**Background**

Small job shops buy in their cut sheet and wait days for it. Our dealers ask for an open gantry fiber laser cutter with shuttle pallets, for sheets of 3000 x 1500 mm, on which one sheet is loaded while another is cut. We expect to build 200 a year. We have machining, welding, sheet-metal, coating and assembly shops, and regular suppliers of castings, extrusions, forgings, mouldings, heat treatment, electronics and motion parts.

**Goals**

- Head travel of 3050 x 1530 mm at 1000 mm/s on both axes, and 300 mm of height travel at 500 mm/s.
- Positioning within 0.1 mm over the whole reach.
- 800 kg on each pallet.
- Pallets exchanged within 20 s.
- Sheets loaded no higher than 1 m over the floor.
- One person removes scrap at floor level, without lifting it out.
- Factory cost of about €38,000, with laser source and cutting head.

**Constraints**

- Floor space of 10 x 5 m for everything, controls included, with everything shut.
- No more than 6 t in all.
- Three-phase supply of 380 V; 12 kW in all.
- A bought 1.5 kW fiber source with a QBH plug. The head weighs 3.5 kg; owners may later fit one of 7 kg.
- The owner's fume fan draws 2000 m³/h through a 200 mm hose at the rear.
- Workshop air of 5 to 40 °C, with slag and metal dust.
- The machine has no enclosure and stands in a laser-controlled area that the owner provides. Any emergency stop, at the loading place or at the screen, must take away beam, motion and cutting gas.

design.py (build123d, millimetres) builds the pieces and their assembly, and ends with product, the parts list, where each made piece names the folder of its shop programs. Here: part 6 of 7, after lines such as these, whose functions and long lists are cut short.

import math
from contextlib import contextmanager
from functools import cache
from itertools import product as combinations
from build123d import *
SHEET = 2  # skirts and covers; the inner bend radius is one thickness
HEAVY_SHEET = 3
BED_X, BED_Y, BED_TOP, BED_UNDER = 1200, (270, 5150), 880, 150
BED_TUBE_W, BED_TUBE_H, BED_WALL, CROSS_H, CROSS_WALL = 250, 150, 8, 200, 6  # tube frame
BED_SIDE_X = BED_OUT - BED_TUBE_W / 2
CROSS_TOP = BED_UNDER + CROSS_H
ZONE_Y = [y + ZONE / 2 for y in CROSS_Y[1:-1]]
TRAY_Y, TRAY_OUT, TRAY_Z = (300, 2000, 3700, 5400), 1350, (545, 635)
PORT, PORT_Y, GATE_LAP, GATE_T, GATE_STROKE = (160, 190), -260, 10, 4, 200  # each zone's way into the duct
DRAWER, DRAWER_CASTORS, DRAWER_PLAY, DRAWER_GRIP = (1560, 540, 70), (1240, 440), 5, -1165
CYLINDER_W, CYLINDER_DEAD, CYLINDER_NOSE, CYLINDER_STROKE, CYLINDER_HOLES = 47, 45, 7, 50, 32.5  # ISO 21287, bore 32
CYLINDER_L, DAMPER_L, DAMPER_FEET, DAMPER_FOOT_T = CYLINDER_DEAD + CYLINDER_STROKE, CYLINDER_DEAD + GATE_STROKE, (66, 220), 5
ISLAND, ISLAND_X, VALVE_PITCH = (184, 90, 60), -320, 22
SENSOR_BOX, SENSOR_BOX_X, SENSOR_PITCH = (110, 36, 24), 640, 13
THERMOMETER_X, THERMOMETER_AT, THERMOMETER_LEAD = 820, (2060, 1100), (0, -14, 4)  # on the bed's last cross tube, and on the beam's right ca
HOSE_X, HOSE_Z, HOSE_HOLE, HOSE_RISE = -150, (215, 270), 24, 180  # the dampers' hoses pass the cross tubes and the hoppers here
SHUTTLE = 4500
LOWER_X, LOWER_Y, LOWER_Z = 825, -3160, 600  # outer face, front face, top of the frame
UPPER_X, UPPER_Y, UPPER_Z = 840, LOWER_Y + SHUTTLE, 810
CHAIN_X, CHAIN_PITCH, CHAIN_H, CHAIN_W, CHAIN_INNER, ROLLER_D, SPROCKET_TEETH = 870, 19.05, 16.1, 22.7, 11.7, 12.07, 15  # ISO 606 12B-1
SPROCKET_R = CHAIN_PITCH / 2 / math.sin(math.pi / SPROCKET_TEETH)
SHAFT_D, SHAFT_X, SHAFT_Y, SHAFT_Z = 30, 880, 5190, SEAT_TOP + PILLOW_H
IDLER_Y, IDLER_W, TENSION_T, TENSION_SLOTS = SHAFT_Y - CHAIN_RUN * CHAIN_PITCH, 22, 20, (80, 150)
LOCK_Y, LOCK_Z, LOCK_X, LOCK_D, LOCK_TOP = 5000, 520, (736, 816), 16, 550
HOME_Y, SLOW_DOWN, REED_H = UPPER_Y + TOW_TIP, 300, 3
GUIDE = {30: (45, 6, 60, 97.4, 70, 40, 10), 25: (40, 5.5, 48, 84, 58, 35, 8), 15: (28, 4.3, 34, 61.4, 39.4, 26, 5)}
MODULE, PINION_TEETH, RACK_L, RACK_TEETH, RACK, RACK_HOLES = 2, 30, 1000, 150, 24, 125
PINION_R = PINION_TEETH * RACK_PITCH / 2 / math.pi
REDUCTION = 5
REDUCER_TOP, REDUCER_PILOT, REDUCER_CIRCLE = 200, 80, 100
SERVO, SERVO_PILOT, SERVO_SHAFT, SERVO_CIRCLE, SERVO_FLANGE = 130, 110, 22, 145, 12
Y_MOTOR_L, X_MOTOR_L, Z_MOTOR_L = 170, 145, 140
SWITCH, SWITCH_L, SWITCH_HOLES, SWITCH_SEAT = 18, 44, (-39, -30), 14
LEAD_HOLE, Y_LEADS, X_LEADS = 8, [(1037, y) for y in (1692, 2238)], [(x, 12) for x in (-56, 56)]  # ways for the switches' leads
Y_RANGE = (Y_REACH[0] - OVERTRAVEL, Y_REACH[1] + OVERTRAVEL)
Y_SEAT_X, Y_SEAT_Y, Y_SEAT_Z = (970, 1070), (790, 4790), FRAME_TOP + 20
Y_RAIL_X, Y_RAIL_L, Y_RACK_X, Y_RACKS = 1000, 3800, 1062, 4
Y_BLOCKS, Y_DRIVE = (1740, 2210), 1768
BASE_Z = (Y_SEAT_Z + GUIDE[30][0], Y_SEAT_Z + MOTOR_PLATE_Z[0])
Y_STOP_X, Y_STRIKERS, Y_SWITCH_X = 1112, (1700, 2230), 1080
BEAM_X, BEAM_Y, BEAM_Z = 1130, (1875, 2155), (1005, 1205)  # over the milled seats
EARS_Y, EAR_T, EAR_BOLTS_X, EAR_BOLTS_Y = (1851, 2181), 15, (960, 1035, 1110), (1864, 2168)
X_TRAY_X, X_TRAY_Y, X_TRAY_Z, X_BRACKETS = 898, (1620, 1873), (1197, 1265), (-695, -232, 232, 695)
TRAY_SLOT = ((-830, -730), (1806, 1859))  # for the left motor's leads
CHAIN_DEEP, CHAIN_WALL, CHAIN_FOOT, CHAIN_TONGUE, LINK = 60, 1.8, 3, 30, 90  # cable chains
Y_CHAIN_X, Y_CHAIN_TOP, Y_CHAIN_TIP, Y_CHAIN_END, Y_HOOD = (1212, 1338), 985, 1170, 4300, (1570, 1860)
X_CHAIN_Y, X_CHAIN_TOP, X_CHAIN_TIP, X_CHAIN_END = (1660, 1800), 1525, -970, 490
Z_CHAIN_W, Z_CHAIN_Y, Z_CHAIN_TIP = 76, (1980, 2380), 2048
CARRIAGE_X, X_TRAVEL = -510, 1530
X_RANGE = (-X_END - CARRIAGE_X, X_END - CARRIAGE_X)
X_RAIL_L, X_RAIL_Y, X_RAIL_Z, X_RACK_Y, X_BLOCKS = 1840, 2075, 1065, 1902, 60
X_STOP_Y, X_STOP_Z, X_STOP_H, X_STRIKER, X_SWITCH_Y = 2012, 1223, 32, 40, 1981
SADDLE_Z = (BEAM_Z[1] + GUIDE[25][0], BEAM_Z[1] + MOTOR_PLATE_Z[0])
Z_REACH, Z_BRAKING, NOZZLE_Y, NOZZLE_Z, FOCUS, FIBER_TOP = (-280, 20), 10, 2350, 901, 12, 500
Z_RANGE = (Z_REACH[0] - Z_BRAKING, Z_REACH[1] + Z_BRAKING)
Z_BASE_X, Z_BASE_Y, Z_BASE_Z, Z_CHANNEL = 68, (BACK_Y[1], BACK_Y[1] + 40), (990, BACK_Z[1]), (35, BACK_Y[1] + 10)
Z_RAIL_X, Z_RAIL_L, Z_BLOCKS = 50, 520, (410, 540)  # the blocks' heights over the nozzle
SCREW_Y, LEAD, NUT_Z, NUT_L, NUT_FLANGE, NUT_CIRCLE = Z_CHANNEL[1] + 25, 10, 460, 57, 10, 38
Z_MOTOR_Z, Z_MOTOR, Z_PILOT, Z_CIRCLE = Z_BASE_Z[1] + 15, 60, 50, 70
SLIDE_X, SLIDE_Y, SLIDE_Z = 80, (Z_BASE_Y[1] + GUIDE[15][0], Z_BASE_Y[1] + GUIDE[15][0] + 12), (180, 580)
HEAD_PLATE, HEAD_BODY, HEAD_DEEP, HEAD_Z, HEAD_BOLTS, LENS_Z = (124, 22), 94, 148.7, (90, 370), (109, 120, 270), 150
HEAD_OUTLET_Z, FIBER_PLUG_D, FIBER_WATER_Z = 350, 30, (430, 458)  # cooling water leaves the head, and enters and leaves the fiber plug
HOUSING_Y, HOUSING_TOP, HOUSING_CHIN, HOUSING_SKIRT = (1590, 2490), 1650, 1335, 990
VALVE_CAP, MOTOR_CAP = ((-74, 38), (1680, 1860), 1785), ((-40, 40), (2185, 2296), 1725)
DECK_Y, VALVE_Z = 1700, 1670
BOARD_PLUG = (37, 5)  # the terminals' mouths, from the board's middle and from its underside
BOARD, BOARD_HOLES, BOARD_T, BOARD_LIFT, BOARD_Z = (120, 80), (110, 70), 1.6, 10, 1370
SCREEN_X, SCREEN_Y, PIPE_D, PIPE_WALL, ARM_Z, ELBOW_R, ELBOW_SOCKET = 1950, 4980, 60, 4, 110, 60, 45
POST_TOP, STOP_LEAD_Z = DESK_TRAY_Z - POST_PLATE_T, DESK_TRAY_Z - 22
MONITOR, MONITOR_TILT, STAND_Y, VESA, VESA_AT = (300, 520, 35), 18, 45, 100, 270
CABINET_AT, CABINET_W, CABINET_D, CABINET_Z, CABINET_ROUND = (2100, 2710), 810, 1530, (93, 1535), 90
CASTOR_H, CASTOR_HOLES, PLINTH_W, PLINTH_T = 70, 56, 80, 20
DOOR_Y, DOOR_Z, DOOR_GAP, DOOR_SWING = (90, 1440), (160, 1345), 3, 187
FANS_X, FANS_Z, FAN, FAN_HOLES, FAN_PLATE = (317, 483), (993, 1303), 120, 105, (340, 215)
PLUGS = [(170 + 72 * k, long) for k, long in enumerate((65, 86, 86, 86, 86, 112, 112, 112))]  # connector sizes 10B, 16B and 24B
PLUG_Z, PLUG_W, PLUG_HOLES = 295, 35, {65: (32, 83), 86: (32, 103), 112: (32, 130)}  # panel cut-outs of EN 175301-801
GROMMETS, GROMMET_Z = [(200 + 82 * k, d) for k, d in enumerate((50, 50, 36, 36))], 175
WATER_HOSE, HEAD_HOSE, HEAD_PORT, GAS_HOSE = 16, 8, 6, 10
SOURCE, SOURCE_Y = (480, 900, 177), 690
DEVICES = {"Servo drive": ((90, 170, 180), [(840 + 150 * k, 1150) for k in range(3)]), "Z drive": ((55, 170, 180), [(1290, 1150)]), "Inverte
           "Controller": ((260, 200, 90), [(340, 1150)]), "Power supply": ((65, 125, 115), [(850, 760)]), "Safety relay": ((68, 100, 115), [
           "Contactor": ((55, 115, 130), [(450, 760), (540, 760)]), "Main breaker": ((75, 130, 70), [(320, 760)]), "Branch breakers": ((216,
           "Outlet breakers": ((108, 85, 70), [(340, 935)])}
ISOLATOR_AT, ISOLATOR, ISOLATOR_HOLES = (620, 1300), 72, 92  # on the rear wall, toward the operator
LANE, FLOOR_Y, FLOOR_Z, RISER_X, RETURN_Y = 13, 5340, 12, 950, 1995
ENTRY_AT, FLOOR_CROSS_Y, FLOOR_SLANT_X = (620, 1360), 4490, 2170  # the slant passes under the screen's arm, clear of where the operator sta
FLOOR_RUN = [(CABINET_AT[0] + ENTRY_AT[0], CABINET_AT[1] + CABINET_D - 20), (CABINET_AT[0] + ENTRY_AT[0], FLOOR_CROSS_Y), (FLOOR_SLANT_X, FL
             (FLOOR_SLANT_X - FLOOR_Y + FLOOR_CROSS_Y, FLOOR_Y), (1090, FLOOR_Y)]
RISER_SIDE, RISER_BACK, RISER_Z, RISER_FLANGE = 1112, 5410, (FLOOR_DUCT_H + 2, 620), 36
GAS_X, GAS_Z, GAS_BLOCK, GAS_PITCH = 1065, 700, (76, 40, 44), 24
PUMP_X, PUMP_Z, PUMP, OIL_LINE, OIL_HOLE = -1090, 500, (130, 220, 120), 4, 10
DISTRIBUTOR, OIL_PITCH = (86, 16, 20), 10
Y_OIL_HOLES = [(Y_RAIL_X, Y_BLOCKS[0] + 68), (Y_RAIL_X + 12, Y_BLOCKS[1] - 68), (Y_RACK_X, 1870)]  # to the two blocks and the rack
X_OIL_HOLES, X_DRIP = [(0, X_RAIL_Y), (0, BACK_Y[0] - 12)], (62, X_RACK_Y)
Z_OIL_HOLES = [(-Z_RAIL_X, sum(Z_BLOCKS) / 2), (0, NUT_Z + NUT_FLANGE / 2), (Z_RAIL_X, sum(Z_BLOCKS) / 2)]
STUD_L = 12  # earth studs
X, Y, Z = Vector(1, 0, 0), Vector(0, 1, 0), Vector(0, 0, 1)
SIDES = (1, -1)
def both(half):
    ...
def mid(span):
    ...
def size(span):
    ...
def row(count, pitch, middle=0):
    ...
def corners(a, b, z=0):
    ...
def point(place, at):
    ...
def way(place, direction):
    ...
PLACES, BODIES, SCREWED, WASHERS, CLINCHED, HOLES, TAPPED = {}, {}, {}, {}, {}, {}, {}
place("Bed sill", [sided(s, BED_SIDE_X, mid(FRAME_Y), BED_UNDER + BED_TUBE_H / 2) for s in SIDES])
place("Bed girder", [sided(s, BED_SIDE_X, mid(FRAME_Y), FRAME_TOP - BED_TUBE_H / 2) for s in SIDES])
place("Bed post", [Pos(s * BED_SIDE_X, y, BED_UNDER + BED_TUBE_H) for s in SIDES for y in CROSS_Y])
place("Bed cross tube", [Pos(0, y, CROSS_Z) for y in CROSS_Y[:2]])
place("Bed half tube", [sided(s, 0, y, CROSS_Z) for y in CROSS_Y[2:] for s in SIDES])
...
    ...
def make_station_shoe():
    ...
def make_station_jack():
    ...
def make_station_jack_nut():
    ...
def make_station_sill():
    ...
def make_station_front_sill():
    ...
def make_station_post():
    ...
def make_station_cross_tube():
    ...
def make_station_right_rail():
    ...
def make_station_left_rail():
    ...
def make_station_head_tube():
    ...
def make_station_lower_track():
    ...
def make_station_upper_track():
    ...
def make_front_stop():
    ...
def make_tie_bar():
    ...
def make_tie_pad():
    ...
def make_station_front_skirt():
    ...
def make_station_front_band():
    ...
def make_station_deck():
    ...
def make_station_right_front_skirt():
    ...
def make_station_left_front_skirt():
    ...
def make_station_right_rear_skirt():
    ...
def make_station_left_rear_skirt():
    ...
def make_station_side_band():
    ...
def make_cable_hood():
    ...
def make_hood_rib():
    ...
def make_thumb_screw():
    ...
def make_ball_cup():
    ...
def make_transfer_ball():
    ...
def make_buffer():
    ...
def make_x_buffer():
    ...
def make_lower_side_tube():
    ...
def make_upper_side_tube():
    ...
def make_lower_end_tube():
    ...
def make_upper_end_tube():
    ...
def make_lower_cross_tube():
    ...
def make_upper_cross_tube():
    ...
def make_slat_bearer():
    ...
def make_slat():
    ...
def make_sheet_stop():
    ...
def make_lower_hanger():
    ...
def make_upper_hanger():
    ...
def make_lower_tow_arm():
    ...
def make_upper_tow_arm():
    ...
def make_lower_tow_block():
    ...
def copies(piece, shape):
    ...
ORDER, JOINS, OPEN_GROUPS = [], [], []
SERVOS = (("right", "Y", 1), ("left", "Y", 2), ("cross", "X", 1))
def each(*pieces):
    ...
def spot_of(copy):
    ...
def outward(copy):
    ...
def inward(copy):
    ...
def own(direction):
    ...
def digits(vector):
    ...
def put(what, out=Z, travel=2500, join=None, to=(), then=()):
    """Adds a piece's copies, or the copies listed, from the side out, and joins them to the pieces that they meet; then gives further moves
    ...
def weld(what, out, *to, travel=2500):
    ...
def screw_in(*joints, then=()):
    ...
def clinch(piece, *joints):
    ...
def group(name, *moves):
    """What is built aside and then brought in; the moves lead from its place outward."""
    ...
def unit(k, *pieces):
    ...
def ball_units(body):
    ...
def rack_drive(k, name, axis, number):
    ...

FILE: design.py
def build_gantry():
    for k in (1, 0):
        put(each("Y block")[k::2], -Y, Y_BLOCKS[k] - mid(Y_SEAT_Y) + Y_RAIL_L / 2 + 60)
    for k, s in enumerate(SIDES):
        with group(f"end seat {k + 1}", Z * 500):
            put(unit(k + 1, "Seat base"))
            put(each("Seat rib")[2 * k:2 * k + 2])
            put(unit(k + 1, "Seat crown"))
            put(each("Y striker")[2 * k:2 * k + 2], -Z)
            screw_in(f"seat {s}")
            if s > 0:
                put(each("Limit switch")[:2], -Z, 60)
                screw_in("Y switches")
    put(WASHERS["Y blocks Seat base"], Z, 500)
    put(each("Oil distributor")[:2], Z, 500)
    screw_in("Y blocks Seat base", "oil Seat base")
    put("Gantry apron", inward, 100)
    screw_in("aprons")
    rack_drive(1, *SERVOS[0])
    rack_drive(2, *SERVOS[1])
    put("Beam")
    screw_in("beam")
    put("Dowel pin", Z, 300, "press", ["Seat crown"])  # the beam is square and screwed tight before the pins' holes are drilled and reamed
    put("X rail", own(Z), 300)
    put(each("Rack")[2 * Y_RACKS:], Z, 30)
    screw_in("X rails", "X racks")
    put("X block", -X, 900)
    put("X stop")
    put("X cam")
    screw_in("X stops", "X buffers")
    with group("saddle", Z * 500):
        put("Saddle")
        put("Carriage gusset")
        put("X striker", -Z, 60)
        put(each("Limit switch")[2:], -Z, 60)
        screw_in("gussets below", "X striker", "X switches")
    put("Carriage plate", Y, 300)
    put(["Oil distributor-3"], Z, 500)
    screw_in("X blocks Saddle", "X blocks Carriage plate", "carriage plate", "oil Saddle")
    rack_drive(3, *SERVOS[2])
    for k, (s, hand) in enumerate(zip(SIDES, ("Right", "Left")), 1):
        with group(f"beam end {k}", X * s * 300):
            put(unit(k, "Beam cap"))
            put(f"{hand} standoff", X * s, 50)
            screw_in(f"{hand} standoffs")
    screw_in("beam caps")
    put("Temperature sensor", own(Z), 100)
    screw_in("temperature sensors")


def build_z_axis():
    put("Z base", Y, 300)
    put("Z rail", Y, 300)
    screw_in("Z base", "Z rails")
    put("Z block", Z, 400)
    with group("screw set", Y * 300):
        put(each("Ball screw", "Ball nut"))
        put("Nut housing", Z, 300)
        screw_in("ball nut")
        for k, (end, out) in enumerate((("Floating", -Z), ("Fixed", Z)), 1):
            put(unit(k, "Z buffer"), out, 120, "glue", [f"{end} support"])
            put(each(f"{end} support", f"{end} bearing"), out, 120)
            JOINS.append([f"{end} bearing-1", "Ball screw-1", "press"])
        put("Bearing nut", Z, 80)
        put("Coupling", Z, 60, "clamp", ["Ball screw", "Z rotor"])
    put("Z motor plate")
    screw_in("supports", "Z motor plate")
    put(each("Z motor", "Z rotor"))
    put(["Proximity switch-1"], X, 100)
    with group("head plate", Y * 300):
        put("Head plate")
        put("Z flag", -Y, 50)
        screw_in("Z flag")
    put(["Oil distributor-4"], Y, 300)
    screw_in("Z motor", "Z switch", "Z blocks Head plate", "nut housing", "oil Head plate")
    put(each(*HEAD_PARTS, "Focus lens"), Y, 300)
    put("Fiber plug", Z, 60, "clamp", ["Head body"])  # a bayonet and a lock ring hold it
    screw_in("head")


def fit_board(k, joint, out):
    put(each("Board spacer")[4 * k:4 * k + 4], out, 40)
    put(unit(k + 1, "Interface board"), out, 40)
    screw_in(joint)

def fit_covers():
    with group("X tray", Y * -500):
        put("X chain tray")
        weld("Tray bracket", -Z, "X chain tray")
        weld("Tray rib", -Z, "X chain tray", "Tray bracket")
    put(each("Right bellows", "Left bellows", "Front bellows", "Rear bellows"))
    screw_in("Y bellows")
    put("X cable chain", Z, 600)
    screw_in("X tray", "X chain")
    with group("valve deck", Y * -500):
        put("Valve deck")
        clinch("Valve deck", "valve")
        put("Gas valve", Y, 300)
        screw_in("valve")
        fit_board(0, "carriage board", Y)
    screw_in("deck", "X bellows")
    with group("housing", Z * 900):
        put("Housing roof")
        weld(each("Housing left side", "Housing lug"), -Z, "Housing roof")
        put(CLINCHED["door"][2:], X, 300, "press", ["Housing left side"])
        clinch("Housing roof", "caps")
        weld("Z chain bracket", Z, "Housing roof")
        weld("X chain hood", -X, "Housing left side")
        clinch("X chain hood", "X chain hood")
    for cap in ("Valve", "Motor"):
        with group(f"{cap.lower()} cap", Z * 300):
            put(f"{cap} cap")
            weld(f"{cap} cap side", -Z, f"{cap} cap")
    screw_in("caps")
    put("Z chain block", Y, 300)
    put("Z cable chain")
    screw_in("Z chain", then=[(Y, 10), (X, 70)])
    with group("service panel", X * 300):
        put("Housing right side")
        put(CLINCHED["door"][:2], -X, 100, "press", ["Housing right side"])
    screw_in("housing")
    screw_in("X chain hood", then=[(-Z, 80), (-Y, 300)])
    put("Housing door", Y, 300)
    put(each("Bed front skirt", "Bed rear skirt", "Bed left skirt"), outward, 500)
    put("Bed band", outward, 500)
    put(each(*TRAYS), X, 500)
    screw_in("door", "bed skirts", "Y tray")
    put("Y cable chain", Z, 100, then=[(X, 400)])
    for s, hand in zip(SIDES, ("Right", "Left")):
        with group(f"{hand.lower()} cover", Z * 900 if s > 0 else X * -500):
            put(f"{hand} cover wall")
            clinch(f"{hand} cover wall", f"{hand} panel")
            if s > 0:
                weld("Y chain hood", -Z, "Right cover wall")
                clinch("Y chain hood", "Y chain hood")
            weld(f"{hand} cover top", Z, f"{hand} cover wall")
        put(f"{hand} cover panel", X * s, 300)
    with group("rear cover", Z * 1000):
        put("Rear cover")
        weld("Rear cheek", outward, "Rear cover")
        clinch("Rear cover", "riser back")
    with group("left post", Z * 1000):
        put("Left post")
        weld("Left post wall", Y, "Left post")
        weld("Left post cap", Z, "Left post", "Left post wall")
    with group("desk", Z * 1000):
        put("Desk front")
        weld(each("Desk outer wall", "Desk inner wall", "Desk cheek"), Y, "Desk front")
        put(["Stop button-1", *each("Push button")], own(Z), 60)
        put(each("Panel nut")[:len(BUTTONS)], own(-Z), 45)
    screw_in("Y chain hood", then=[(-Z, 150), (X, 300)])
    screw_in("Y chain", "end covers", "Right panel", "Left panel", "rear cover", "posts")
    with group("riser", Y * 500):
        put("Riser cover")
        weld("Riser lid", Z, "Riser cover")
        clinch("Riser cover", "floor duct")
    put("Floor duct", X, 100, then=[(Z, 300)])
    screw_in("riser", "riser back", "floor duct")
    put(each("Station right front skirt", "Station left front skirt", "Station left rear skirt"), outward, 500)
    with group("hood skirt", X * 500):
        put("Station right rear skirt")
        clinch("Station right rear skirt", "hood")
    with group("station nose", Y * -400):
        put("Station front skirt")
        weld("Station deck", Z, "Station front skirt")
    put("Station front band", -Y, 400)
    put(each("Station side band", "Cable hood"), outward, 500)
    ball_units("frame")
    screw_in("station front", "station sides", "hood", "station balls")


def build_screen():
    with group("screen arm", X * 60, Z * 100, X * 300):
        put("Socket plate")
        for piece, out, to in (("Arm socket", X, "Socket plate"), ("Screen arm", X, "Arm socket"), ("Elbow", X, "Screen arm"), ("Screen post", Z, "Elbow"),
                               ("Post plate", Z, "Screen post"), ("Keyboard tray", Z, "Post plate"), ("Screen stand", Z, "Keyboard tray")):
            weld(piece, out, to)
    put("Lead grommet", -X, 30, "snap", ["Screen post"])
    put(["Stop button-2"])
    put(unit(len(BUTTONS) + 1, "Panel nut"), -Z, 60)
    put("Monitor", own(Z), 300)
    put("Keyboard", Z, 800, "rests", ["Keyboard tray"])
    screw_in("screen", "monitor")


def build_cabinet():
    walls = ("Cabinet shell", "Cabinet outer wall")
    with group("cabinet", X * 500):
        put("Plinth end")
        weld("Plinth side", Z, "Plinth end")
        weld("Cabinet floor", Z, "Plinth end", "Plinth side")
        clinch("Cabinet floor", "source")
        weld("Cable comb", Z, "Cabinet floor")
        with group("cabinet rear", Z * 500):
            weld("Cabinet rear", Z, "Cabinet floor")
            clinch("Cabinet rear", "filter", "isolator")
        with group("cabinet front", Z * 500):
            weld("Cabinet front", Z, "Cabinet floor")
            clinch("Cabinet front", "end panel", "plug plate")
        with group("chassis", Z * 1100):
            weld("Chassis plate", Z, "Cabinet front", "Cabinet rear")
            clinch("Chassis plate", "devices")
            weld(each("Earth stud")[3:5], X, "Chassis plate")
        for k, wall, out in ((2, walls[1], X), (1, walls[0], -X)):
            with group(wall.lower(), out * 500 if k == 2 else Z * 1600):
                weld(wall, Z, "Cabinet floor", "Cabinet front", "Cabinet rear", *walls[k:])
                weld(unit(k, "Mullion"), -out, wall)
                weld([stud for stud, _ in DOOR_STUDS[2 * k - 2:2 * k]], -out, wall)
                if k == 1:
                    weld("Eye bar", -Z, wall, "Cabinet front", "Cabinet rear")
        for seal, wall in zip(each("Door seal"), walls):
            put([seal], own(Z), 30, "glue", [wall])
        put("Entry grommet", -Z, 50, "snap", ["Cabinet floor"])
        for k in range(1, 5):
            put(unit(k, "Castor fork", "Castor wheel"), -Z, 30)
        put("Laser source", Z, 60, then=[(-Y, 1500)])
        put(each(*DEVICES), X, 600)
        fit_board(1, "cabinet board", X)
        screw_in("source", then=[(Z, 220), (X, 800)])
        for pieces in (["Filter mat"], ["Filter grille"], ["Isolator", "Isolator handle"]):
            put(each(*pieces), Y, 100)
        screw_in("castors", "eyes", "devices", "filter", "isolator")
        for k, door in enumerate(DOORS, 1):
            out = way(door, Z)
            with group(f"door leaf {k}", out * 100):
                put(unit(k, "Cabinet door"))
                weld(DOOR_STUDS[k - 1][1:], -out, "Cabinet door")
            for pin, barrel in [unit(n, "Hinge pin", "Hinge barrel") for n in (2 * k - 1, 2 * k)]:
                put([pin, barrel], out, 60)
                JOINS.extend([[pin, f"{walls[k > 2]}-1", "weld"], [barrel, f"Cabinet door-{k}", "weld"]])
            put(unit(k, "Latch body", "Latch handle"), out, 40)
            to_window = [(Z, 580), (-out, 230), (-Y, 1000)]
            put(unit(len(BUTTONS) + 1 + k, "Panel nut"), -out, 60, then=to_window)
            put(unit(k, "Latch cam"), -out, 60, then=to_window)
        with group("end panel", Y * -100):
            put("End panel")
            clinch("End panel", "fan plates")
        screw_in("end panel")
        for k in range(len(FANS_Z)):
            with group(f"fan set {k + 1}", Y * -100):
                put(unit(k + 1, "Fan plate"))
                put(each("Fan")[2 * k:2 * k + 2], Y, 50)
                screw_in(f"fans {k}")
        with group("plug plate", Y * -100):
            put("Plug plate")
            weld(PLATE_EARTH, Y, "Plug plate")
            put(each("Connector 65", "Connector 86", "Connector 112"), -Y, 50)
            put(each("Grommet 50", "Grommet 36"), Y, 50, "snap", ["Plug plate"])
            screw_in("connectors")
        screw_in("fan plates", "plug plate")


# ---------------------------------------------------------------- motion
JOINTS, STOPS, COUPLES, MOTORS = [], [], [], []


def joint(name, kind, on, at, axis, moves=None, **words):
    JOINTS.append({"name": name, "type": kind, "on": on, "moves": moves or name, "at": digits(at), "axis": digits(axis), **words})


def slide(name, on, at, axis, span, stops, moves=None, **words):
    joint(name, "slide", on, at, axis, moves, range=list(span), **words)
    STOPS.extend({"joint": name, "at": end, "between": list(pair)} for end, pair in zip(span, stops) if pair)


def driven(name, by, rated, peak, speed, **words):
    MOTORS.append({"joint": name, "by": by, "rated": rated, "peak": peak, "speed": speed, **words})

def mechanism():
    def buffer(place, k):
        return SCREWED[f"{place} buffers"][k][0]

    slide("Y", "frame", (0, mid(BEAM_Y), Y_SEAT_Z), Y, Y_RANGE, [("Y striker-1", buffer("Y", 0)), ("Y striker-2", buffer("Y", 2))], "gantry")
    slide("X", "gantry", (CARRIAGE_X, X_RAIL_Y, BEAM_Z[1]), X, X_RANGE, [("X striker-1", buffer("X", 1)), ("X striker-1", buffer("X", 0))], "carriage")
    # The reach ends 9 under the lower pallet's slat tips, and the buffer stops the head 10 further down; with the upper pallet inside, its switch has the controller end it at the sheet.
    slide("Z", "carriage", NUT.position, Z, Z_RANGE, [("Ball nut-1", stop) for stop in each("Z buffer")], "Z slide")
    slide("focus", "Z slide", point(HEAD, Z * LENS_Z), Z, both(FOCUS), [each("Focus lens", "Head body")] * 2, "focus lens")
    driven("Y", unit(1, "Y motor", "Y rotor"), 2150, 6450, 1000)  # both motors together, 7.2 N m each, 5:1, on pinions of 63.7; only the right one is named
    driven("X", unit(1, "X motor", "X rotor"), 715, 2150, 1000)
    driven("Z", unit(1, "Z motor", "Z rotor"), 715, 2150, 500, brake=True)
    driven("focus", each("Head body", "Focus lens"), 20, 40, 160)
    for k, (name, axis, _) in enumerate(SERVOS, 1):
        body, along = ("gantry", Y) if axis == "Y" else ("carriage", X)
        for part in ("pinion", "rotor"):
            joint(f"{name} {part}", "hinge", body, DRIVES[name].position, Z)
        rack = min(each("Rack"), key=lambda copy: (spot_of(copy).position - DRIVES[name].position).length)
        # the pinion runs on from this rack to the others in its line
        COUPLES.append({"follows": f"{name} pinion", "drive": axis, "ratio": -way(DRIVES[name], X).dot(along) * math.degrees(1 / PINION_R), "between": [f"Pinion-{k}", rack], "unit": True})
        COUPLES.append({"follows": f"{name} rotor", "drive": f"{name} pinion", "ratio": REDUCTION, "between": unit(k, "Reducer sun", "Reducer output"), "unit": True})
    joint("ball screw", "hinge", "carriage", NUT.position, Z)
    COUPLES.append({"follows": "ball screw", "drive": "Z", "ratio": -360 / LEAD, "between": each("Ball screw", "Ball nut"), "unit": True})

    slide("upper pallet", "frame", (0, UPPER_Y, UPPER_Z), Y, (-SHUTTLE, 0), [("Upper hanger-1", buffer("front", 2)), ("Upper tow arm-1", buffer("rear", 0))])
    slide("lower pallet", "frame", (0, LOWER_Y, LOWER_Z), Y, (0, SHUTTLE), [("Lower end tube-1", buffer("front", 0)), ("Lower tow arm-1", buffer("rear", 0))])
    joint("cross shaft", "hinge", "frame", (0, SHAFT_Y, SHAFT_Z), X)
    driven("upper pallet", each("Gearmotor", "Gearmotor hub"), 2700, 4000, 440, brake=True)
    COUPLES.append({"follows": "cross shaft", "drive": "upper pallet", "ratio": -math.degrees(1 / SPROCKET_R), "between": ["Drive sprocket-1", "Tow link-3"], "belt": "Roller chain-1"})
    COUPLES.append({"follows": "lower pallet", "drive": "cross shaft", "ratio": math.radians(SPROCKET_R), "between": ["Tow link-1", "Drive sprocket-1"], "belt": "Roller chain-1"})
    for k, s in enumerate(SIDES, 1):
        joint(f"idler {k}", "hinge", "frame", (s * CHAIN_X, IDLER_Y, SHAFT_Z), X)
        COUPLES.append({"follows": f"idler {k}", "drive": "cross shaft", "between": unit(k, "Idler sprocket", "Drive sprocket"), "belt": f"Roller chain-{k}"})
    for k, (body, at, _) in enumerate(WHEELS, 1):
        joint(f"wheel {k}", "hinge", body, at, X)
    for kind, span, pieces in (("damper", (-GATE_STROKE, 0), ("Damper cylinder", "Damper rod")), ("lock", (0, CYLINDER_STROKE), ("Cylinder body", "Cylinder rod"))):
        for k, spot in enumerate(PLACES[pieces[0]], 1):
            cylinder = unit(k, *pieces)
            slide(f"{kind} {k}", "frame", spot.position, way(spot, Z), span, [cylinder[::-1]] * 2)
            driven(f"{kind} {k}", cylinder, 410, 480, 200)
    for k, y in enumerate(ZONE_Y, 1):
        slide(f"drawer {k}", "frame", (0, y, CASTOR_H), X, (-DRAWER[0] / 2 - BED_X, 0), [None, unit(k, "Scrap drawer", "Drawer stop")], comes_out=True)
    for k, (body, at) in enumerate(DRAWER_WHEELS, 1):
        joint(f"drawer wheel {k}", "hinge", body, at, Y)
    for k, door in enumerate(DOORS, 1):
        joint(f"door {k}", "hinge", "frame", point(door, Z * HINGE_OUT), way(door, -Y), range=[0, DOOR_SWING], after={f"latch {k}": 90})
        joint(f"latch {k}", "hinge", f"door {k}", point(door, X * LATCH_X), way(door, Z))  # a quarter turn between stops and detents inside the latch
        STOPS.append({"joint": f"door {k}", "at": 0, "between": [f"Cabinet door-{k}", f"Mullion-{(k + 1) // 2}"]})
    joint("isolator", "hinge", "frame", MAIN_SWITCH.position, Y)  # a quarter turn between detents inside the switch


# ---------------------------------------------------------------- cables and hoses
CABLES = []
ENTRY, LOOM_X = point(CABINET, (*ENTRY_AT, 400)), CABINET_AT[0] + 730
FIBER_R, MAINS_LEAD = 100, 16  # the fiber's least bend; 4 x 10 mm2
LANES, LAYERS = row(9, LANE), both(LANE / 2)
DRIVERS = each("Servo drive", "Z drive")
GAS_PORTS = [point(GAS_INLET, (x, -GAS_BLOCK[1] / 2, GAS_BLOCK[2] / 2)) for x in row(3, GAS_PITCH)]  # oxygen, nitrogen, air
POWER, SIGNAL, FIBER, HOSE, EARTH, OIL = "#383838 rubber", "black rubber", "#55524a rubber", "#1c2740 rubber", "#2c4a24 rubber", "#6b6450 rubber"


def run(body, *points, radius=None):
    return [(body, Vector(at), radius) for at in points]


def on_carriage(*points, body="carriage", radius=None):
    return run(body, *[point(CARRIAGE, at) for at in points], radius=radius)


def cable(d, finish, stops, least=0):
    """A cable along straight runs, with a bend of five diameters or the given radius at each corner."""
    points = [at for _, at, _ in stops]
    runs = [b - a for a, b in zip(points, points[1:])]
    through = [(stops[0][0], points[0], runs[0])]
    for (body, at, radius), before, after in zip(stops[1:], runs, runs[1:]):
        half, a, b = math.radians(before.get_angle(after)) / 2, before.normalized(), after.normalized()
        reach = min(max(radius or 5 * d, least) * math.tan(half), 0.49 * before.length, 0.49 * after.length)
        crest = (body, at + (b - a).normalized() * reach * math.tan(half / 2) if reach > d else at, a + b)
        through += [(body, at - a * reach, a), crest, (body, at + b * reach, b)] if reach > d else [crest]
    through.append((stops[-1][0], points[-1], runs[-1]))
    CABLES.append({"d": d, "finish": finish, "through": [[body, digits(at), digits(along.normalized())] for body, at, along in through]})


def terminal(copy, u=0, edge=-1):
    """From a terminal in the cabinet out to the loom; a board has terminals on its lower and its upper edge."""
    if copy.startswith("Interface board"):
        at = point(spot_of(copy), (u, edge * BOARD_PLUG[0], BOARD_PLUG[1]))
        return run("frame", at, at + Z * edge * 70, (LOOM_X, at.Y, at.Z + edge * 70))
    _, h, deep = DEVICES[copy.rsplit("-", 1)[0]][0]
    at = point(spot_of(copy), (u, 15 - h / 2, deep + 10))
    return run("frame", at, (LOOM_X, at.Y, at.Z))


def from_plug_plate(x, y, z):
    return run("frame", *[point(CABINET, at) for at in ((x, y, z), (x, 200, z), (x, 200, ENTRY.Z + 40))])


def from_earth(k):
    at = point(CABINET_EARTH[k], Z * STUD_L)
    return run("frame", at, (LOOM_X, at.Y, at.Z))


def floor_lane(u, v):
    """The corners of a lane in the floor duct."""
    line = [Vector(*at, FLOOR_Z + v) for at in FLOOR_RUN]
    runs = [(b - a).normalized() for a, b in zip(line, line[1:])]
    return [at + (before + after).cross(Z) * (u / (1 + before.dot(after))) for at, before, after in zip(line[1:], runs, runs[1:])]


def along_floor(u, v):
    return run("frame", ENTRY + (u, v, 0), (ENTRY.X + u, ENTRY.Y + v, FLOOR_Z + v), *floor_lane(u, v), radius=55)


def through_y_chain(u, v, start=None):
    """From the cabinet, or from the start given, up the riser and through the Y chain."""
    x, low, tip = mid(Y_CHAIN_X) + u, TRAY_Z[0] + SHEET + CHAIN_FOOT + CHAIN_DEEP / 2 - v, Y_CHAIN_TIP + CHAIN_DEEP / 2 - v
    start = start(low) if start else along_floor(u, v) + run("frame", (RISER_X + v, FLOOR_Y + u, FLOOR_Z + v), (RISER_X + v, FLOOR_Y + u, low), radius=130)
    return start + run("frame", (x, FLOOR_Y + u, low), (x, Y_CHAIN_END, low), radius=130) + run("gantry", (x, tip, low), (x, tip, Y_CHAIN_TOP - CHAIN_DEEP / 2 + v), radius=200)


def to_x_tray(u, v, start=None):
    x, high = mid(Y_CHAIN_X) + u, X_TRAY_Z[0] + SHEET + CHAIN_FOOT + CHAIN_DEEP / 2 - v
    return through_y_chain(u, v, start) + run("gantry", (x, RETURN_Y - v, Y_CHAIN_TOP - CHAIN_DEEP / 2 + v), (x, RETURN_Y - v, high), (x, mid(X_CHAIN_Y) - u, high), radius=130)

def to_carriage(u, v, x, z, start=None):
    """Through the X chain into the housing as far as x, and on to the height z."""
    stops = to_x_tray(u, v, start)
    y, low, high, tip = stops[-1][1].Y + LANE, stops[-1][1].Z, X_CHAIN_TOP - CHAIN_DEEP / 2 + v, X_CHAIN_TIP + CHAIN_DEEP / 2 - v
    return stops + run("gantry", (X_CHAIN_END, y, low)) + run("carriage", (tip, y, low), (tip, y, high), radius=200) + on_carriage((x, y, high), (x, y, z), radius=60)


def wire_axes():
    for layer, (d, finish, v) in enumerate(zip((10, 7), (POWER, SIGNAL), LAYERS)):  # each servo's power lead and encoder lead
        side = 2 * layer - 1
        socket, out, z = side * 0.14 * SERVO, SERVO / 2 + 16, Y_SEAT_Z + REDUCER_TOP + Y_MOTOR_L - 30
        drive = [terminal(copy, side * 20) for copy in DRIVERS]
        x, y = Y_RACK_X + PINION_R - out, Y_DRIVE + socket
        tray = to_x_tray(LANES[7], v)
        high = tray[-1][1].Z
        cable(d, finish, drive[0] + tray + run("gantry", (x - 85, tray[-1][1].Y, high), (x - 85, y, z), (x, y, z)))
        slot = mid(TRAY_SLOT[1]) + v
        cable(d, finish, drive[1] + to_x_tray(LANES[0], v) + run("gantry", (X_CHAIN_END + 100, slot, high), (TRAY_SLOT[0][1] - 20, slot, high), (TRAY_SLOT[0][0], slot, z), (110 - x, y, z), (-x, y, z)))
        y, z = X_RACK_Y + PINION_R - out, BEAM_Z[1] + REDUCER_TOP + X_MOTOR_L - 30
        cable(d, finish, drive[2] + to_carriage(LANES[5], v, socket, 0)[:-1] + on_carriage((socket, y, z)))
        x, y, z = side * 0.14 * Z_MOTOR, SCREW_Y - Z_MOTOR / 2 - 10, Z_MOTOR_Z + Z_MOTOR_L - 30 - 0.1 * Z_MOTOR
        cable(7, finish, drive[3] + to_carriage(LANES[1], v, x, Z_MOTOR_Z + 5) + on_carriage((x, y, Z_MOTOR_Z + 5), (x, y, z)))

    head_top, loop_top, rise = NOZZLE_Z + HEAD_Z[1], Z_CHAIN_TIP - CHAIN_DEEP / 2, Z_CHAIN_Y[0] + CHAIN_DEEP / 2
    hoses = [from_plug_plate(x, -HEAVY_SHEET, GROMMET_Z) for x, _ in GROMMETS]
    cooling, water = hoses[:2], hoses[2:]
    fiber = run("frame", *[(ENTRY.X + LANES[3], y, 240) for y in (CABINET_AT[1] + SOURCE_Y + SOURCE[1] / 2, ENTRY.Y + LAYERS[0])])

    def on_head(x, y):
        return [(x, NOZZLE_Y + y, head_top + z) for z in (70, 0)]

    def beside_head(*points):
        return [(-x, NOZZLE_Y, NOZZLE_Z + z) for x, z in points]

    plug, (plug_in, plug_out) = FIBER_PLUG_D / 2, FIBER_WATER_Z
    cable(HEAD_PORT, HOSE, on_carriage(*beside_head((HEAD_BODY / 2, HEAD_OUTLET_Z), (95, HEAD_OUTLET_Z), (95, plug_in), (plug, plug_in)), body="Z slide"))
    for d, finish, start, u, v, x, tail in ((8, FIBER, fiber, LANES[3], LAYERS[0], 0, beside_head((0, FIBER_TOP))),
                                            (8, SIGNAL, terminal("Controller-1", 100), LANES[3], LAYERS[1], -12, on_head(-12, 70)),  # focus motor and height sensor
                                            (GAS_HOSE, HOSE, None, 0, 0, 12, on_head(20, 60)),  # cutting gas, from the manifold
                                            (HEAD_HOSE, HOSE, water[0], LANES[2], LAYERS[0], -24, beside_head((80, plug_out + 62), (80, plug_out), (plug, plug_out))),
                                            (HEAD_HOSE, HOSE, water[1], LANES[2], LAYERS[1], 24, on_head(38, 0))):
        level = HOUSING_TOP - 65
        lead = start + to_carriage(u, v, x, level)[finish == FIBER:] if start else on_carriage((x, DECK_Y + 58, VALVE_Z - 60), (x, DECK_Y + 160, level))
        lead = lead[:-1] + on_carriage((x, rise, HOUSING_TOP - 10)) if finish == FIBER else lead + on_carriage((x, rise, level), radius=60)
        lead += on_carriage((x, rise, loop_top), (x, NOZZLE_Y, loop_top), radius=200)
        cable(d, finish, lead + on_carriage((x, NOZZLE_Y, Z_CHAIN_END - 35), *tail, body="Z slide"), FIBER_R * (finish == FIBER))
    for port, v in zip(GAS_PORTS, LAYERS):
        y, over = FLOOR_Y + LANES[4], RISER_Z[1] - 18
        cable(GAS_HOSE, HOSE, to_carriage(LANES[4], v, -34 - 1.2 * v, VALVE_Z - 68, lambda low: run("frame", port, (port.X, port.Y, over), (port.X, y, over), (RISER_SIDE + 50, y, low))))
    for stops in cooling:
        at = stops[0][1]
        cable(WATER_HOSE, HOSE, run("frame", at, (at.X, CABINET_AT[1] + SOURCE_Y - SOURCE[1] / 2, at.Z)))

    y, top, low = DECK_Y + HEAVY_SHEET + BOARD_LIFT + BOARD_PLUG[1], BOARD_Z + BOARD_PLUG[0], BOARD_Z - BOARD_PLUG[0]
    cable(8, SIGNAL, terminal("Controller-1", 80) + to_carriage(LANES[6], LAYERS[0], 12, 0)[:-1] + on_carriage((12, y, top)))
    cable(5, SIGNAL, on_carriage((0, y, low), (0, y, low - 35), (-60, y + 95, low - 35), (-60, y + 95, VALVE_Z - 70), (mid(VALVE_CAP[0]) - 13, y + 85, VALVE_Z - 58)))
    x, switch_top = Z_BASE_X + SWITCH / 2, spot_of("Proximity switch-1").position.Z + SWITCH / 2
    cable(4, SIGNAL, on_carriage((-36, y, top), (-36, y, top + 40), (x, y + 90, top + 40), (x, y + 90, Z_MOTOR_Z + 20), (x, SCREW_Y, Z_MOTOR_Z + 20), (x, SCREW_Y, switch_top)))
    for x, v in X_LEADS:
        hole, under, over = X_RACK_Y + PINION_R + v, SADDLE_Z[0] - 10, low - 30
        cable(4, SIGNAL, on_carriage((0.6 * x, y, low), (0.6 * x, y, over), (x, BEAM_Y[0], over), (x, hole, over), (x, hole, under), (x, X_SWITCH_Y - SWITCH / 2, under), radius=12))
    for (x, y), v, u in zip(Y_LEADS, LAYERS, both(34)):
        stops = to_x_tray(LANES[8], v) if y < Y_DRIVE else through_y_chain(LANES[8], v)
        last, under = stops[-1][1], BASE_Z[0] - 12
        cable(4, SIGNAL, terminal("Interface board-2", u) + stops + run("gantry", *[(last.X, y, last.Z)][:y > Y_DRIVE], (x, y, last.Z), (x, y, under), (Y_SWITCH_X - SWITCH / 2, y, under), radius=12))
    stops, at = through_y_chain(LANES[8], 0), point(BEAM_THERMOMETER, THERMOMETER_LEAD)  # between the two switches' leads
    last = stops[-1][1]
    cable(4, SIGNAL, terminal("Interface board-2", 17) + stops + run("gantry", (last.X, at.Y, last.Z), (at.X, at.Y, last.Z), at, radius=12))

def wire_bed():
    places = iter([(LANES[0] - k * LANE, v) for k in range(1, 6) for v in LAYERS] + [(LANES[0] - 5 * LANE, 0)])  # the last lies between two thin leads

    def lay(d, finish, start, *points):
        """Through the floor duct, on under the rear cover, and up at the first point."""
        u, v = next(places)
        x, y, _ = points[0]
        cable(d, finish, start + along_floor(u, v) + run("frame", (x + 60, FLOOR_Y + u, FLOOR_Z + v), (x, y, FLOOR_Z + v), *points))

    island, air = VALVE_ISLAND.position, GAS_PORTS[2]
    lay(10, POWER, terminal("Inverter-1", 20), *[point(GEARBOX, (0, y, 220)) for y in (128, 65)])
    lay(7, SIGNAL, terminal("Controller-1"), point(SENSORS, (0, -SENSOR_BOX[1] / 2, SENSOR_BOX[2] / 2)))
    lay(7, SIGNAL, terminal("Interface board-2"), island + (30, 18, -ISLAND[1] / 2))
    inlet = island + (-30, 18, -ISLAND[1] / 2)
    cable(GAS_HOSE, HOSE, run("frame", air, (air.X, air.Y, FLOOR_Z), (inlet.X, air.Y, FLOOR_Z), (inlet.X, inlet.Y, 120), inlet))
    lay(5, SIGNAL, terminal("Controller-1", -20), point(OIL_PUMP, (-PUMP[0] / 2 - 35, 70, 40)), point(OIL_PUMP, (-PUMP[0] / 2, 70, 40)))
    stud = point(BED_EARTH, Z * STUD_L)
    lay(6, EARTH, from_earth(1), stud + Y * 65, stud)
    cable(6, EARTH, run("frame", *[point(spot, Z * STUD_L) for spot in PLACES["Earth stud"][:2]]))
    sill, backs = BED_UNDER + BED_TUBE_H / 2, [[point(at, Z * z) for z in (-100, -40)] for at in BUTTONS]
    for d, start, x, back in ((6, terminal("Safety relay-1", -8), BED_SIDE_X - 7, backs[0]), (8, terminal("Controller-1", 60), BED_SIDE_X + 7, backs[1])):
        lay(d, SIGNAL, start, (x - 50, BED_Y[1] + 90, 100), (x, BED_Y[1] + 70, sill), (x, back[0].Y, sill), (x, back[0].Y, back[0].Z), *back)
    chain = [backs[k] for k in (1, 2, 3, 6, 5, 4)]
    for a, b in zip(chain, chain[1:]):
        cable(5, SIGNAL, run("frame", *a[::-1], *b))
    tray, stop, screen = SCREEN.position, Vector(SCREEN_X + SCREEN_STOP[0] + 9.5, SCREEN_Y, STOP_LEAD_Z), point(MONITOR_AT, (0, 90 - MONITOR[1] / 2, 10))
    for start, x, *ends in ((terminal("Controller-1", 40), 0, tray, tray + (0, -9, 75), screen + (125, -20, -35), screen + (125, 10, 0), screen + (110, 0, 20)),
                            (terminal("Controller-1", 20), -7, tray + (-7, 0, 35), tray + (125, 0, 35), tray + (125, 50, 9), tray + (125, 92, 9)),
                            (terminal("Safety relay-1", 8), 7, (SCREEN_X + 7, SCREEN_Y, STOP_LEAD_Z), stop)):
        u, v = next(places)
        bend = floor_lane(u, v)[-1]
        branch = [(bend.X + bend.Y - SCREEN_Y - x, SCREEN_Y + x, bend.Z), (SOCKET_X, SCREEN_Y + x, bend.Z)]
        cable(5, SIGNAL, start + along_floor(u, v)[:-1] + run("frame", *branch, (SOCKET_X, SCREEN_Y, ARM_Z - x), (SCREEN_X + x - 35, SCREEN_Y, ARM_Z - x), (SCREEN_X + x, SCREEN_Y, ARM_Z - x + 35), *ends))
    lay(4, SIGNAL, terminal("Interface board-2", -17), point(BED_THERMOMETER, THERMOMETER_LEAD))


def wire_shuttle():
    """The pallets' four switches and the locks' four reed switches, to the sensor box."""
    lower_home, lower_slow, upper_home, upper_slow = [point(spot, (-SWITCH_L, 0, SWITCH / 2)) for spot in PLACES["Proximity switch"][1:]]
    right, left = [[point(lock, (-CYLINDER_W / 2 - REED_H, 0, z)) for z in row(2, CYLINDER_STROKE, CYLINDER_L / 2)] for lock in PLACES["Cylinder body"]]
    ways = [[upper_home, upper_home + (30, 0, 12)], [upper_slow, upper_slow + (30, 0, 24)], [lower_slow, lower_slow - X * 65], [lower_home, lower_home - X * 40],
            *[[at, at + Z * 35] for at in right], *[[at, at + Z * rise, (at.X, SHAFT_Y + 60, at.Z + rise), (SENSOR_BOX_X - 50, SHAFT_Y + 60, at.Z + rise)] for at, rise in zip(left, (28, 36))]]
    for points, x in zip(ways, row(8, SENSOR_PITCH)):
        socket, last = point(SENSORS, (x, SENSOR_BOX[1] / 2 + 8, SENSOR_BOX[2] / 2)), Vector(points[-1])
        corner = [(last.X, socket.Y, last.Z)] * (abs(last.X - socket.X) > 30)
        cable(4, SIGNAL, run("frame", *points, *corner, (socket.X, socket.Y, last.Z), socket))


def pipe_oil():
    """From the pump to the distributor on the right end seat, from it to those on the left end seat and the saddle, from the saddle's to the head plate's, and from each to its blocks and its rack or nut."""
    def outlet(k, port, rise=30):
        spot = PLACES["Oil distributor"][k]
        return [point(spot, (row(6, OIL_PITCH)[port], 0, DISTRIBUTOR[2] + 8 + z)) for z in (0, rise)]

    def inlet(k, high, end=1):
        spot = PLACES["Oil distributor"][k]
        return [point(spot, (-25, end * (DISTRIBUTOR[1] / 2 + out), z)) for out, z in ((26, high), (26, DISTRIBUTOR[2] / 2), (0, DISTRIBUTOR[2] / 2))]

    def line(body, *points):
        cable(OIL_LINE, OIL, run(body, *points, radius=12))

    def carried(*points):
        return [point(CARRIAGE, at) for at in points]

    u, v, pump = LANES[6], LAYERS[1], point(OIL_PUMP, (0, -PUMP[1] / 2, 35))
    main = through_y_chain(u, v, lambda low: run("frame", pump, (pump.X, pump.Y, FLOOR_Z), (RISER_X - 25, pump.Y, FLOOR_Z), (RISER_X - 25, FLOOR_Y + u, 200), (RISER_X + v, FLOOR_Y + u, 300), (RISER_X + v, FLOOR_Y + u, low), radius=130))
    last, into = main[-1][1], inlet(0, 60)
    cable(OIL_LINE, OIL, main + run("gantry", (last.X, into[0].Y + 16, last.Z), (into[0].X, into[0].Y, last.Z), *into[1:], radius=12))
    tray = X_TRAY_Z[0] + 50
    start, into = outlet(0, 0, tray - BASE_Z[1] - 28), inlet(1, 220)
    line("gantry", *start, (TRAY_SLOT[0][1] - 20, start[1].Y, tray), (TRAY_SLOT[0][1] - 20, start[1].Y, into[0].Z), *into)
    start, into, over = outlet(0, 1, tray - BASE_Z[1] - 40), inlet(2, 100, -1), to_carriage(u, v, -85, 0)[-5:-1]
    cable(OIL_LINE, OIL, run("gantry", *start, (X_TRAY_X - 50, over[0][1].Y, over[0][1].Z)) + over + on_carriage((-85, X_STOP_Y + 10, over[-1][1].Z)) + run("carriage", *into, radius=12))
    x, rise, top, into = 31, Z_CHAIN_Y[0] + CHAIN_DEEP / 2, Z_CHAIN_TIP - CHAIN_DEEP / 2, inlet(3, 40, -1)
    cable(OIL_LINE, OIL, run("carriage", *outlet(2, 5, 290)) + on_carriage((x, rise, HOUSING_TOP - 50)) + on_carriage((x, rise, top), (x, NOZZLE_Y, top), radius=200)
          + on_carriage((x, NOZZLE_Y, Z_CHAIN_END - 45), body="Z slide") + run("Z slide", *into, radius=12))
    for k, s in enumerate(SIDES):
        for port, (x, y), block_y in zip((2, 3, 4)[::s], Y_OIL_HOLES, (*Y_BLOCKS, None)):
            start, z = outlet(k, port), BASE_Z[0] - 12
            end = [(s * x, y, z), (s * x, block_y + math.copysign(GUIDE[30][3] / 2, y - block_y), z)] if block_y else [(s * x, y, Y_SEAT_Z + RACK + 2)]
            line("gantry", *start, *[(s * x, start[1].Y + 35, start[1].Z)] * (y > mid(EARS_Y)), (s * x, y, start[1].Z), *end)
    nipple, high = X_BLOCKS - GUIDE[25][3] / 2, outlet(2, 0)[1].Z
    for port, (s, (y, z)) in enumerate(combinations((-1, 1), ((X_OIL_HOLES[0][1], SADDLE_Z[0] - 12), (X_OIL_HOLES[1][1], X_RAIL_Z)))):
        line("carriage", *outlet(2, port), *carried((s * 2.2, y, high), (s * 2.2, y, z), (s * nipple, y, z)))
    line("carriage", *outlet(2, 4), *carried((X_DRIP[0], X_RAIL_Y, high), (*X_DRIP, high), (*X_DRIP, BEAM_Z[1] + RACK + 2)))
    for port, (hole, look) in enumerate(((0, -1), (0, 1), (1, 0), (2, 1), (2, -1)), 1):
        (x, z), start, y = Z_OIL_HOLES[hole], outlet(3, port, 9), SLIDE_Y[0] - 9
        z += NOZZLE_Z
        end = [(x, y, z + 2.2 * look), (x, y, z + look * (size(Z_BLOCKS) - GUIDE[15][3]) / 2)] if look else [(x, SCREW_Y + 20, z)]
        line("Z slide", *start, *carried((x, start[1].Y, z + 2.2 * look), *end))


def pipe_cylinders():
    """Two spark-proof hoses from each valve: through the cross tubes to the dampers, over the shuttle drive to the locks."""
    for k, (x, cylinder) in enumerate(zip(row(6, VALVE_PITCH), PLACES["Damper cylinder"] + PLACES["Cylinder body"])):
        for n, z in enumerate(HOSE_Z):
            port = point(VALVE_ISLAND, (x, z - VALVE_ISLAND.position.Z, ISLAND[2]))
            if k < len(ZONE_Y):
                (u, v, _), back = corners(6.5, 6.5)[k], port.Y + 45 + 7 * k
                rise, end = ZONE_Y[k] + HOSE_RISE + 3.5 - 7 * n, point(cylinder, (-CYLINDER_W / 2, 0, (8, DAMPER_L - 8)[n]))
                points = [(port.X, back, z), (HOSE_X + u, back, z + v), (HOSE_X + u, rise, z + v), (HOSE_X + 9, rise, CROSS_TOP + 12), (-85, rise, end.Z), (-65, end.Y, end.Z), end]
            else:
                end, back = point(cylinder, Z * (8, CYLINDER_L - 8)[n]) + Y * CYLINDER_W / 2, port.Y + 50 + 14 * k - 7 * n
                points = [(port.X, back, z), (port.X, back, LOCK_Z), (end.X, back, LOCK_Z), end]
            cable(6, HOSE, run("frame", port, *points))


def wire_cabinet():
    # the leads are tied into one loom, whose ties and ducts are left out
    def link(d, finish, *copies):
        for a, b in zip(copies, copies[1:]):
            cable(d, finish, terminal(a, 6) + terminal(b, -6)[::-1])

    *outlets, mains = [from_plug_plate(x, 12 - HEAVY_SHEET, PLUG_Z) for x, _ in PLUGS]
    corner = run("frame", (LOOM_X, CABINET_AT[1] + 300, ENTRY.Z + 80))
    supply, load = [run("frame", *[point(MAIN_SWITCH, at) for at in ((0, y, -70), (0, y, -160), (ISOLATOR_AT[0] + CABINET_AT[0] - LOOM_X, y, -160))]) for y in both(18)]
    cable(MAINS_LEAD, SIGNAL, mains + corner + supply[::-1])
    cable(MAINS_LEAD, SIGNAL, load + terminal("Main breaker-1", -20)[::-1])
    stud = spot_of(*PLATE_EARTH).position - CABINET.position
    cable(6, EARTH, from_plug_plate(stud.X, STUD_L, stud.Z) + corner + from_earth(1)[::-1])
    cable(6, EARTH, mains + corner + from_earth(0)[::-1])
    for k, studs in enumerate(DOOR_STUDS, 1):
        wall, door = [[point(spot_of(stud), Z * z) for z in (STUD_L, 100)] for stud in studs]
        cable(4, EARTH, run("frame", *wall) + run(f"door {k}", *door[::-1]))
    for k, stops in enumerate(outlets):  # signals for the chiller, the fume fan and the compressor; power for the first two
        cable(7 if k < 5 else 10, SIGNAL, stops + corner + (terminal("Controller-1", 15 * k - 110) if k < 5 else terminal("Outlet breakers-1", both(27)[k - 5]))[::-1])
    link(MAINS_LEAD, POWER, "Main breaker-1", *each("Contactor"), "Branch breakers-1")
    link(MAINS_LEAD, POWER, "Main breaker-1", "Outlet breakers-1", "Branch breakers-1")
    link(12, POWER, "Branch breakers-1", *DRIVERS)
    link(10, POWER, "Branch breakers-1", "Inverter-1")
    link(7, POWER, "Branch breakers-1", "Power supply-1")
    link(6, SIGNAL, "Power supply-1", "Controller-1", "Inverter-1", *DRIVERS)
    for copy in ("Power supply-1", "Controller-1", *each("Contactor")):
        link(5, SIGNAL, "Safety relay-1", copy)
    link(5, SIGNAL, "Safety relay-1", "Inverter-1", *DRIVERS)
    for d, finish, device, y in ((12, POWER, "Branch breakers-1", 520), (6, SIGNAL, "Controller-1", 440), (5, SIGNAL, "Safety relay-1", 600)):
        inlet = point(CABINET, (600, y, CABINET_Z[0] + SOURCE[2]))
        cable(d, finish, terminal(device) + run("frame", inlet + Z * 120, inlet))
    cable(8, SIGNAL, terminal("Controller-1", 115) + terminal("Interface board-2", -12, 1)[::-1])
    cable(5, SIGNAL, terminal("Safety relay-1", 20) + terminal("Interface board-2", 12, 1)[::-1])  # feeds the dump valve
    for fan in PLACES["Fan"]:
        at = point(fan, (52, -45, -38))
        cable(4, SIGNAL, run("frame", at, at + Y * 35, (LOOM_X, at.Y + 35, at.Z)) + terminal("Power supply-1", 18)[::-1])


if __name__ == "__main__":
    assembly = Compound(children=[
        *copies("Bed sill", make_bed_sill()),  # Bed sill
        *copies("Bed girder", make_bed_girder()),  # Bed girder
        *copies("Bed post", make_bed_post()),  # Bed post
        *copies("Bed cross tube", make_bed_cross_tube()),  # Bed cross tube
        *copies("Bed half tube", make_bed_half_tube()),  # Bed half tube
        *copies("Hose grommet", make_hose_grommet()),  # Hose grommet
        *copies("Bed leg", make_bed_leg()),  # Bed leg
        *copies("Bed foot", make_bed_foot()),  # Bed foot
        *copies("Bed jack", make_bed_jack()),  # Bed jack
        *copies("Bed jack nut", make_bed_jack_nut()),  # Bed jack nut
        *copies("Bed liner", make_bed_liner()),  # Bed liner
        *copies("End plate", make_end_plate()),  # End plate
        *copies("Post lug", make_post_lug()),  # Post lug
        *copies("Rail seat", make_rail_seat()),  # Rail seat
        *copies("Track pad", make_track_pad()),  # Track pad
        *copies("Bed lower track", make_bed_lower_track()),  # Bed lower track
        *copies("Bed upper track", make_bed_upper_track()),  # Bed upper track
        *copies("Bed floor", make_bed_floor()),  # Bed floor
        *copies("Hopper", make_hopper()),  # Hopper
        *copies("Drawer runner", make_drawer_runner()),  # Drawer runner
        *copies("Drawer stop", make_drawer_stop()),  # Drawer stop
        *copies("Scrap drawer", make_scrap_drawer()),  # Scrap drawer
        *copies("Drawer handle", make_drawer_handle()),  # Drawer handle
        *copies("Drawer castor", make_drawer_castor()),  # Drawer castor
        *copies("Drawer wheel", make_drawer_wheel()),  # Drawer wheel
        *copies("Drive seat", make_drive_seat()),  # Drive seat
        *copies("Gearbox shelf", make_gearbox_shelf()),  # Gearbox shelf
        *copies("Lock block", make_lock_block()),  # Lock block
        *copies("Rear stop", make_rear_stop()),  # Rear stop
        *copies("Y stop", make_y_stop()),  # Y stop
        *copies("Y cam", make_y_cam()),  # Y cam
        *copies("Duct floor", make_duct_floor()),  # Duct floor
        *copies("Duct top", make_duct_top()),  # Duct top
        *copies("Duct end", make_duct_end()),  # Duct end
        *copies("Zone wall", make_zone_wall()),  # Zone wall
        *copies("Duct roof", make_duct_roof()),  # Duct roof
        *copies("Duct cap", make_duct_cap()),  # Duct cap
        *copies("Exhaust spigot", make_exhaust_spigot()),  # Exhaust spigot
        *copies("Damper gate", make_damper_gate()),  # Damper gate
        *copies("Damper cylinder", make_damper_cylinder()),  # Damper cylinder
        *copies("Damper rod", make_damper_rod()),  # Damper rod
        *copies("Cylinder body", make_cylinder_body()),  # Cylinder body
        *copies("Cylinder rod", make_cylinder_rod()),  # Cylinder rod
        *copies("Valve island", make_valve_island()),  # Valve island
        *copies("Sensor box", make_sensor_box()),  # Sensor box
        *copies("Temperature sensor", make_temperature_sensor()),  # Temperature sensor
        *copies("Gas inlet", make_gas_inlet()),  # Gas inlet
        *copies("Oil pump", make_oil_pump()),  # Oil pump
        *copies("Oil distributor", make_oil_distributor()),  # Oil distributor
        *copies("Lock pin", make_lock_pin()),  # Lock pin
        *copies("Switch plate", make_switch_plate()),  # Switch plate
        *copies("Bed left skirt", make_bed_left_skirt()),  # Bed left skirt
        *copies("Bed front skirt", make_bed_front_skirt()),  # Bed front skirt
        *copies("Bed rear skirt", make_bed_rear_skirt()),  # Bed rear skirt
        *copies("Bed band", make_bed_band()),  # Bed band
        *copies("Front chain tray", make_front_chain_tray()),  # Front chain tray
        *copies("Middle chain tray", make_middle_chain_tray()),  # Middle chain tray
        *copies("Rear chain tray", make_rear_chain_tray()),  # Rear chain tray
        *copies("Rear cover", make_rear_cover()),  # Rear cover
        *copies("Rear cheek", make_rear_cheek()),  # Rear cheek
        *copies("Riser cover", make_riser_cover()),  # Riser cover
        *copies("Riser lid", make_riser_lid()),  # Riser lid
        *copies("Floor duct", make_floor_duct()),  # Floor duct
        *copies("Left post", make_left_post()),  # Left post
        *copies("Left post wall", make_left_post_wall()),  # Left post wall
        *copies("Left post cap", make_left_post_cap()),  # Left post cap
        *copies("Desk front", make_desk_front()),  # Desk front
        *copies("Desk outer wall", make_desk_outer_wall()),  # Desk outer wall
        *copies("Desk inner wall", make_desk_inner_wall()),  # Desk inner wall
        *copies("Desk cheek", make_desk_cheek()),  # Desk cheek
        *copies("Push button", make_push_button()),  # Push button
        *copies("Stop button", make_stop_button()),  # Stop button
        *copies("Panel nut", make_panel_nut()),  # Panel nut
        *copies("Station foot", make_station_foot()),  # Station foot
        *copies("Station shoe", make_station_shoe()),  # Station shoe
        *copies("Station jack", make_station_jack()),  # Station jack
        *copies("Station jack nut", make_station_jack_nut()),  # Station jack nut
        *copies("Station sill", make_station_sill()),  # Station sill
        *copies("Station front sill", make_station_front_sill()),  # Station front sill
        *copies("Station post", make_station_post()),  # Station post
        *copies("Station cross tube", make_station_cross_tube()),  # Station cross tube
        *copies("Station right rail", make_station_right_rail()),  # Station right rail
        *copies("Station left rail", make_station_left_rail()),  # Station left rail
        *copies("Station head tube", make_station_head_tube()),  # Station head tube
        *copies("Station lower track", make_station_lower_track()),  # Station lower track
        *copies("Station upper track", make_station_upper_track()),  # Station upper track
        *copies("Front stop", make_front_stop()),  # Front stop
        *copies("Tie bar", make_tie_bar()),  # Tie bar
        *copies("Tie pad", make_tie_pad()),  # Tie pad
        *copies("Station front skirt", make_station_front_skirt()),  # Station front skirt
        *copies("Station front band", make_station_front_band()),  # Station front band
        *copies("Station deck", make_station_deck()),  # Station deck
        *copies("Station right front skirt", make_station_right_front_skirt()),  # Station right front skirt
        *copies("Station left front skirt", make_station_left_front_skirt()),  # Station left front skirt
        *copies("Station right rear skirt", make_station_right_rear_skirt()),  # Station right rear skirt
        *copies("Station left rear skirt", make_station_left_rear_skirt()),  # Station left rear skirt
        *copies("Station side band", make_station_side_band()),  # Station side band
        *copies("Cable hood", make_cable_hood()),  # Cable hood
        *copies("Hood rib", make_hood_rib()),  # Hood rib
        *copies("Thumb screw", make_thumb_screw()),  # Thumb screw
        *copies("Ball cup", make_ball_cup()),  # Ball cup
        *copies("Transfer ball", make_transfer_ball()),  # Transfer ball
        *copies("Buffer", make_buffer()),  # Buffer
        *copies("X buffer", make_x_buffer()),  # X buffer
        *copies("Lower side tube", make_lower_side_tube()),  # Lower side tube
        *copies("Upper side tube", make_upper_side_tube()),  # Upper side tube
        *copies("Lower end tube", make_lower_end_tube()),  # Lower end tube
        *copies("Upper end tube", make_upper_end_tube()),  # Upper end tube
        *copies("Lower cross tube", make_lower_cross_tube()),  # Lower cross tube
        *copies("Upper cross tube", make_upper_cross_tube()),  # Upper cross tube
        *copies("Slat bearer", make_slat_bearer()),  # Slat bearer
        *copies("Slat", make_slat()),  # Slat
        *copies("Sheet stop", make_sheet_stop()),  # Sheet stop
        *copies("Lower hanger", make_lower_hanger()),  # Lower hanger
        *copies("Upper hanger", make_upper_hanger()),  # Upper hanger
        *copies("Lower tow arm", make_lower_tow_arm()),  # Lower tow arm
        *copies("Upper tow arm", make_upper_tow_arm()),  # Upper tow arm
        *copies("Lower tow block", make_lower_tow_block()),  # Lower tow block
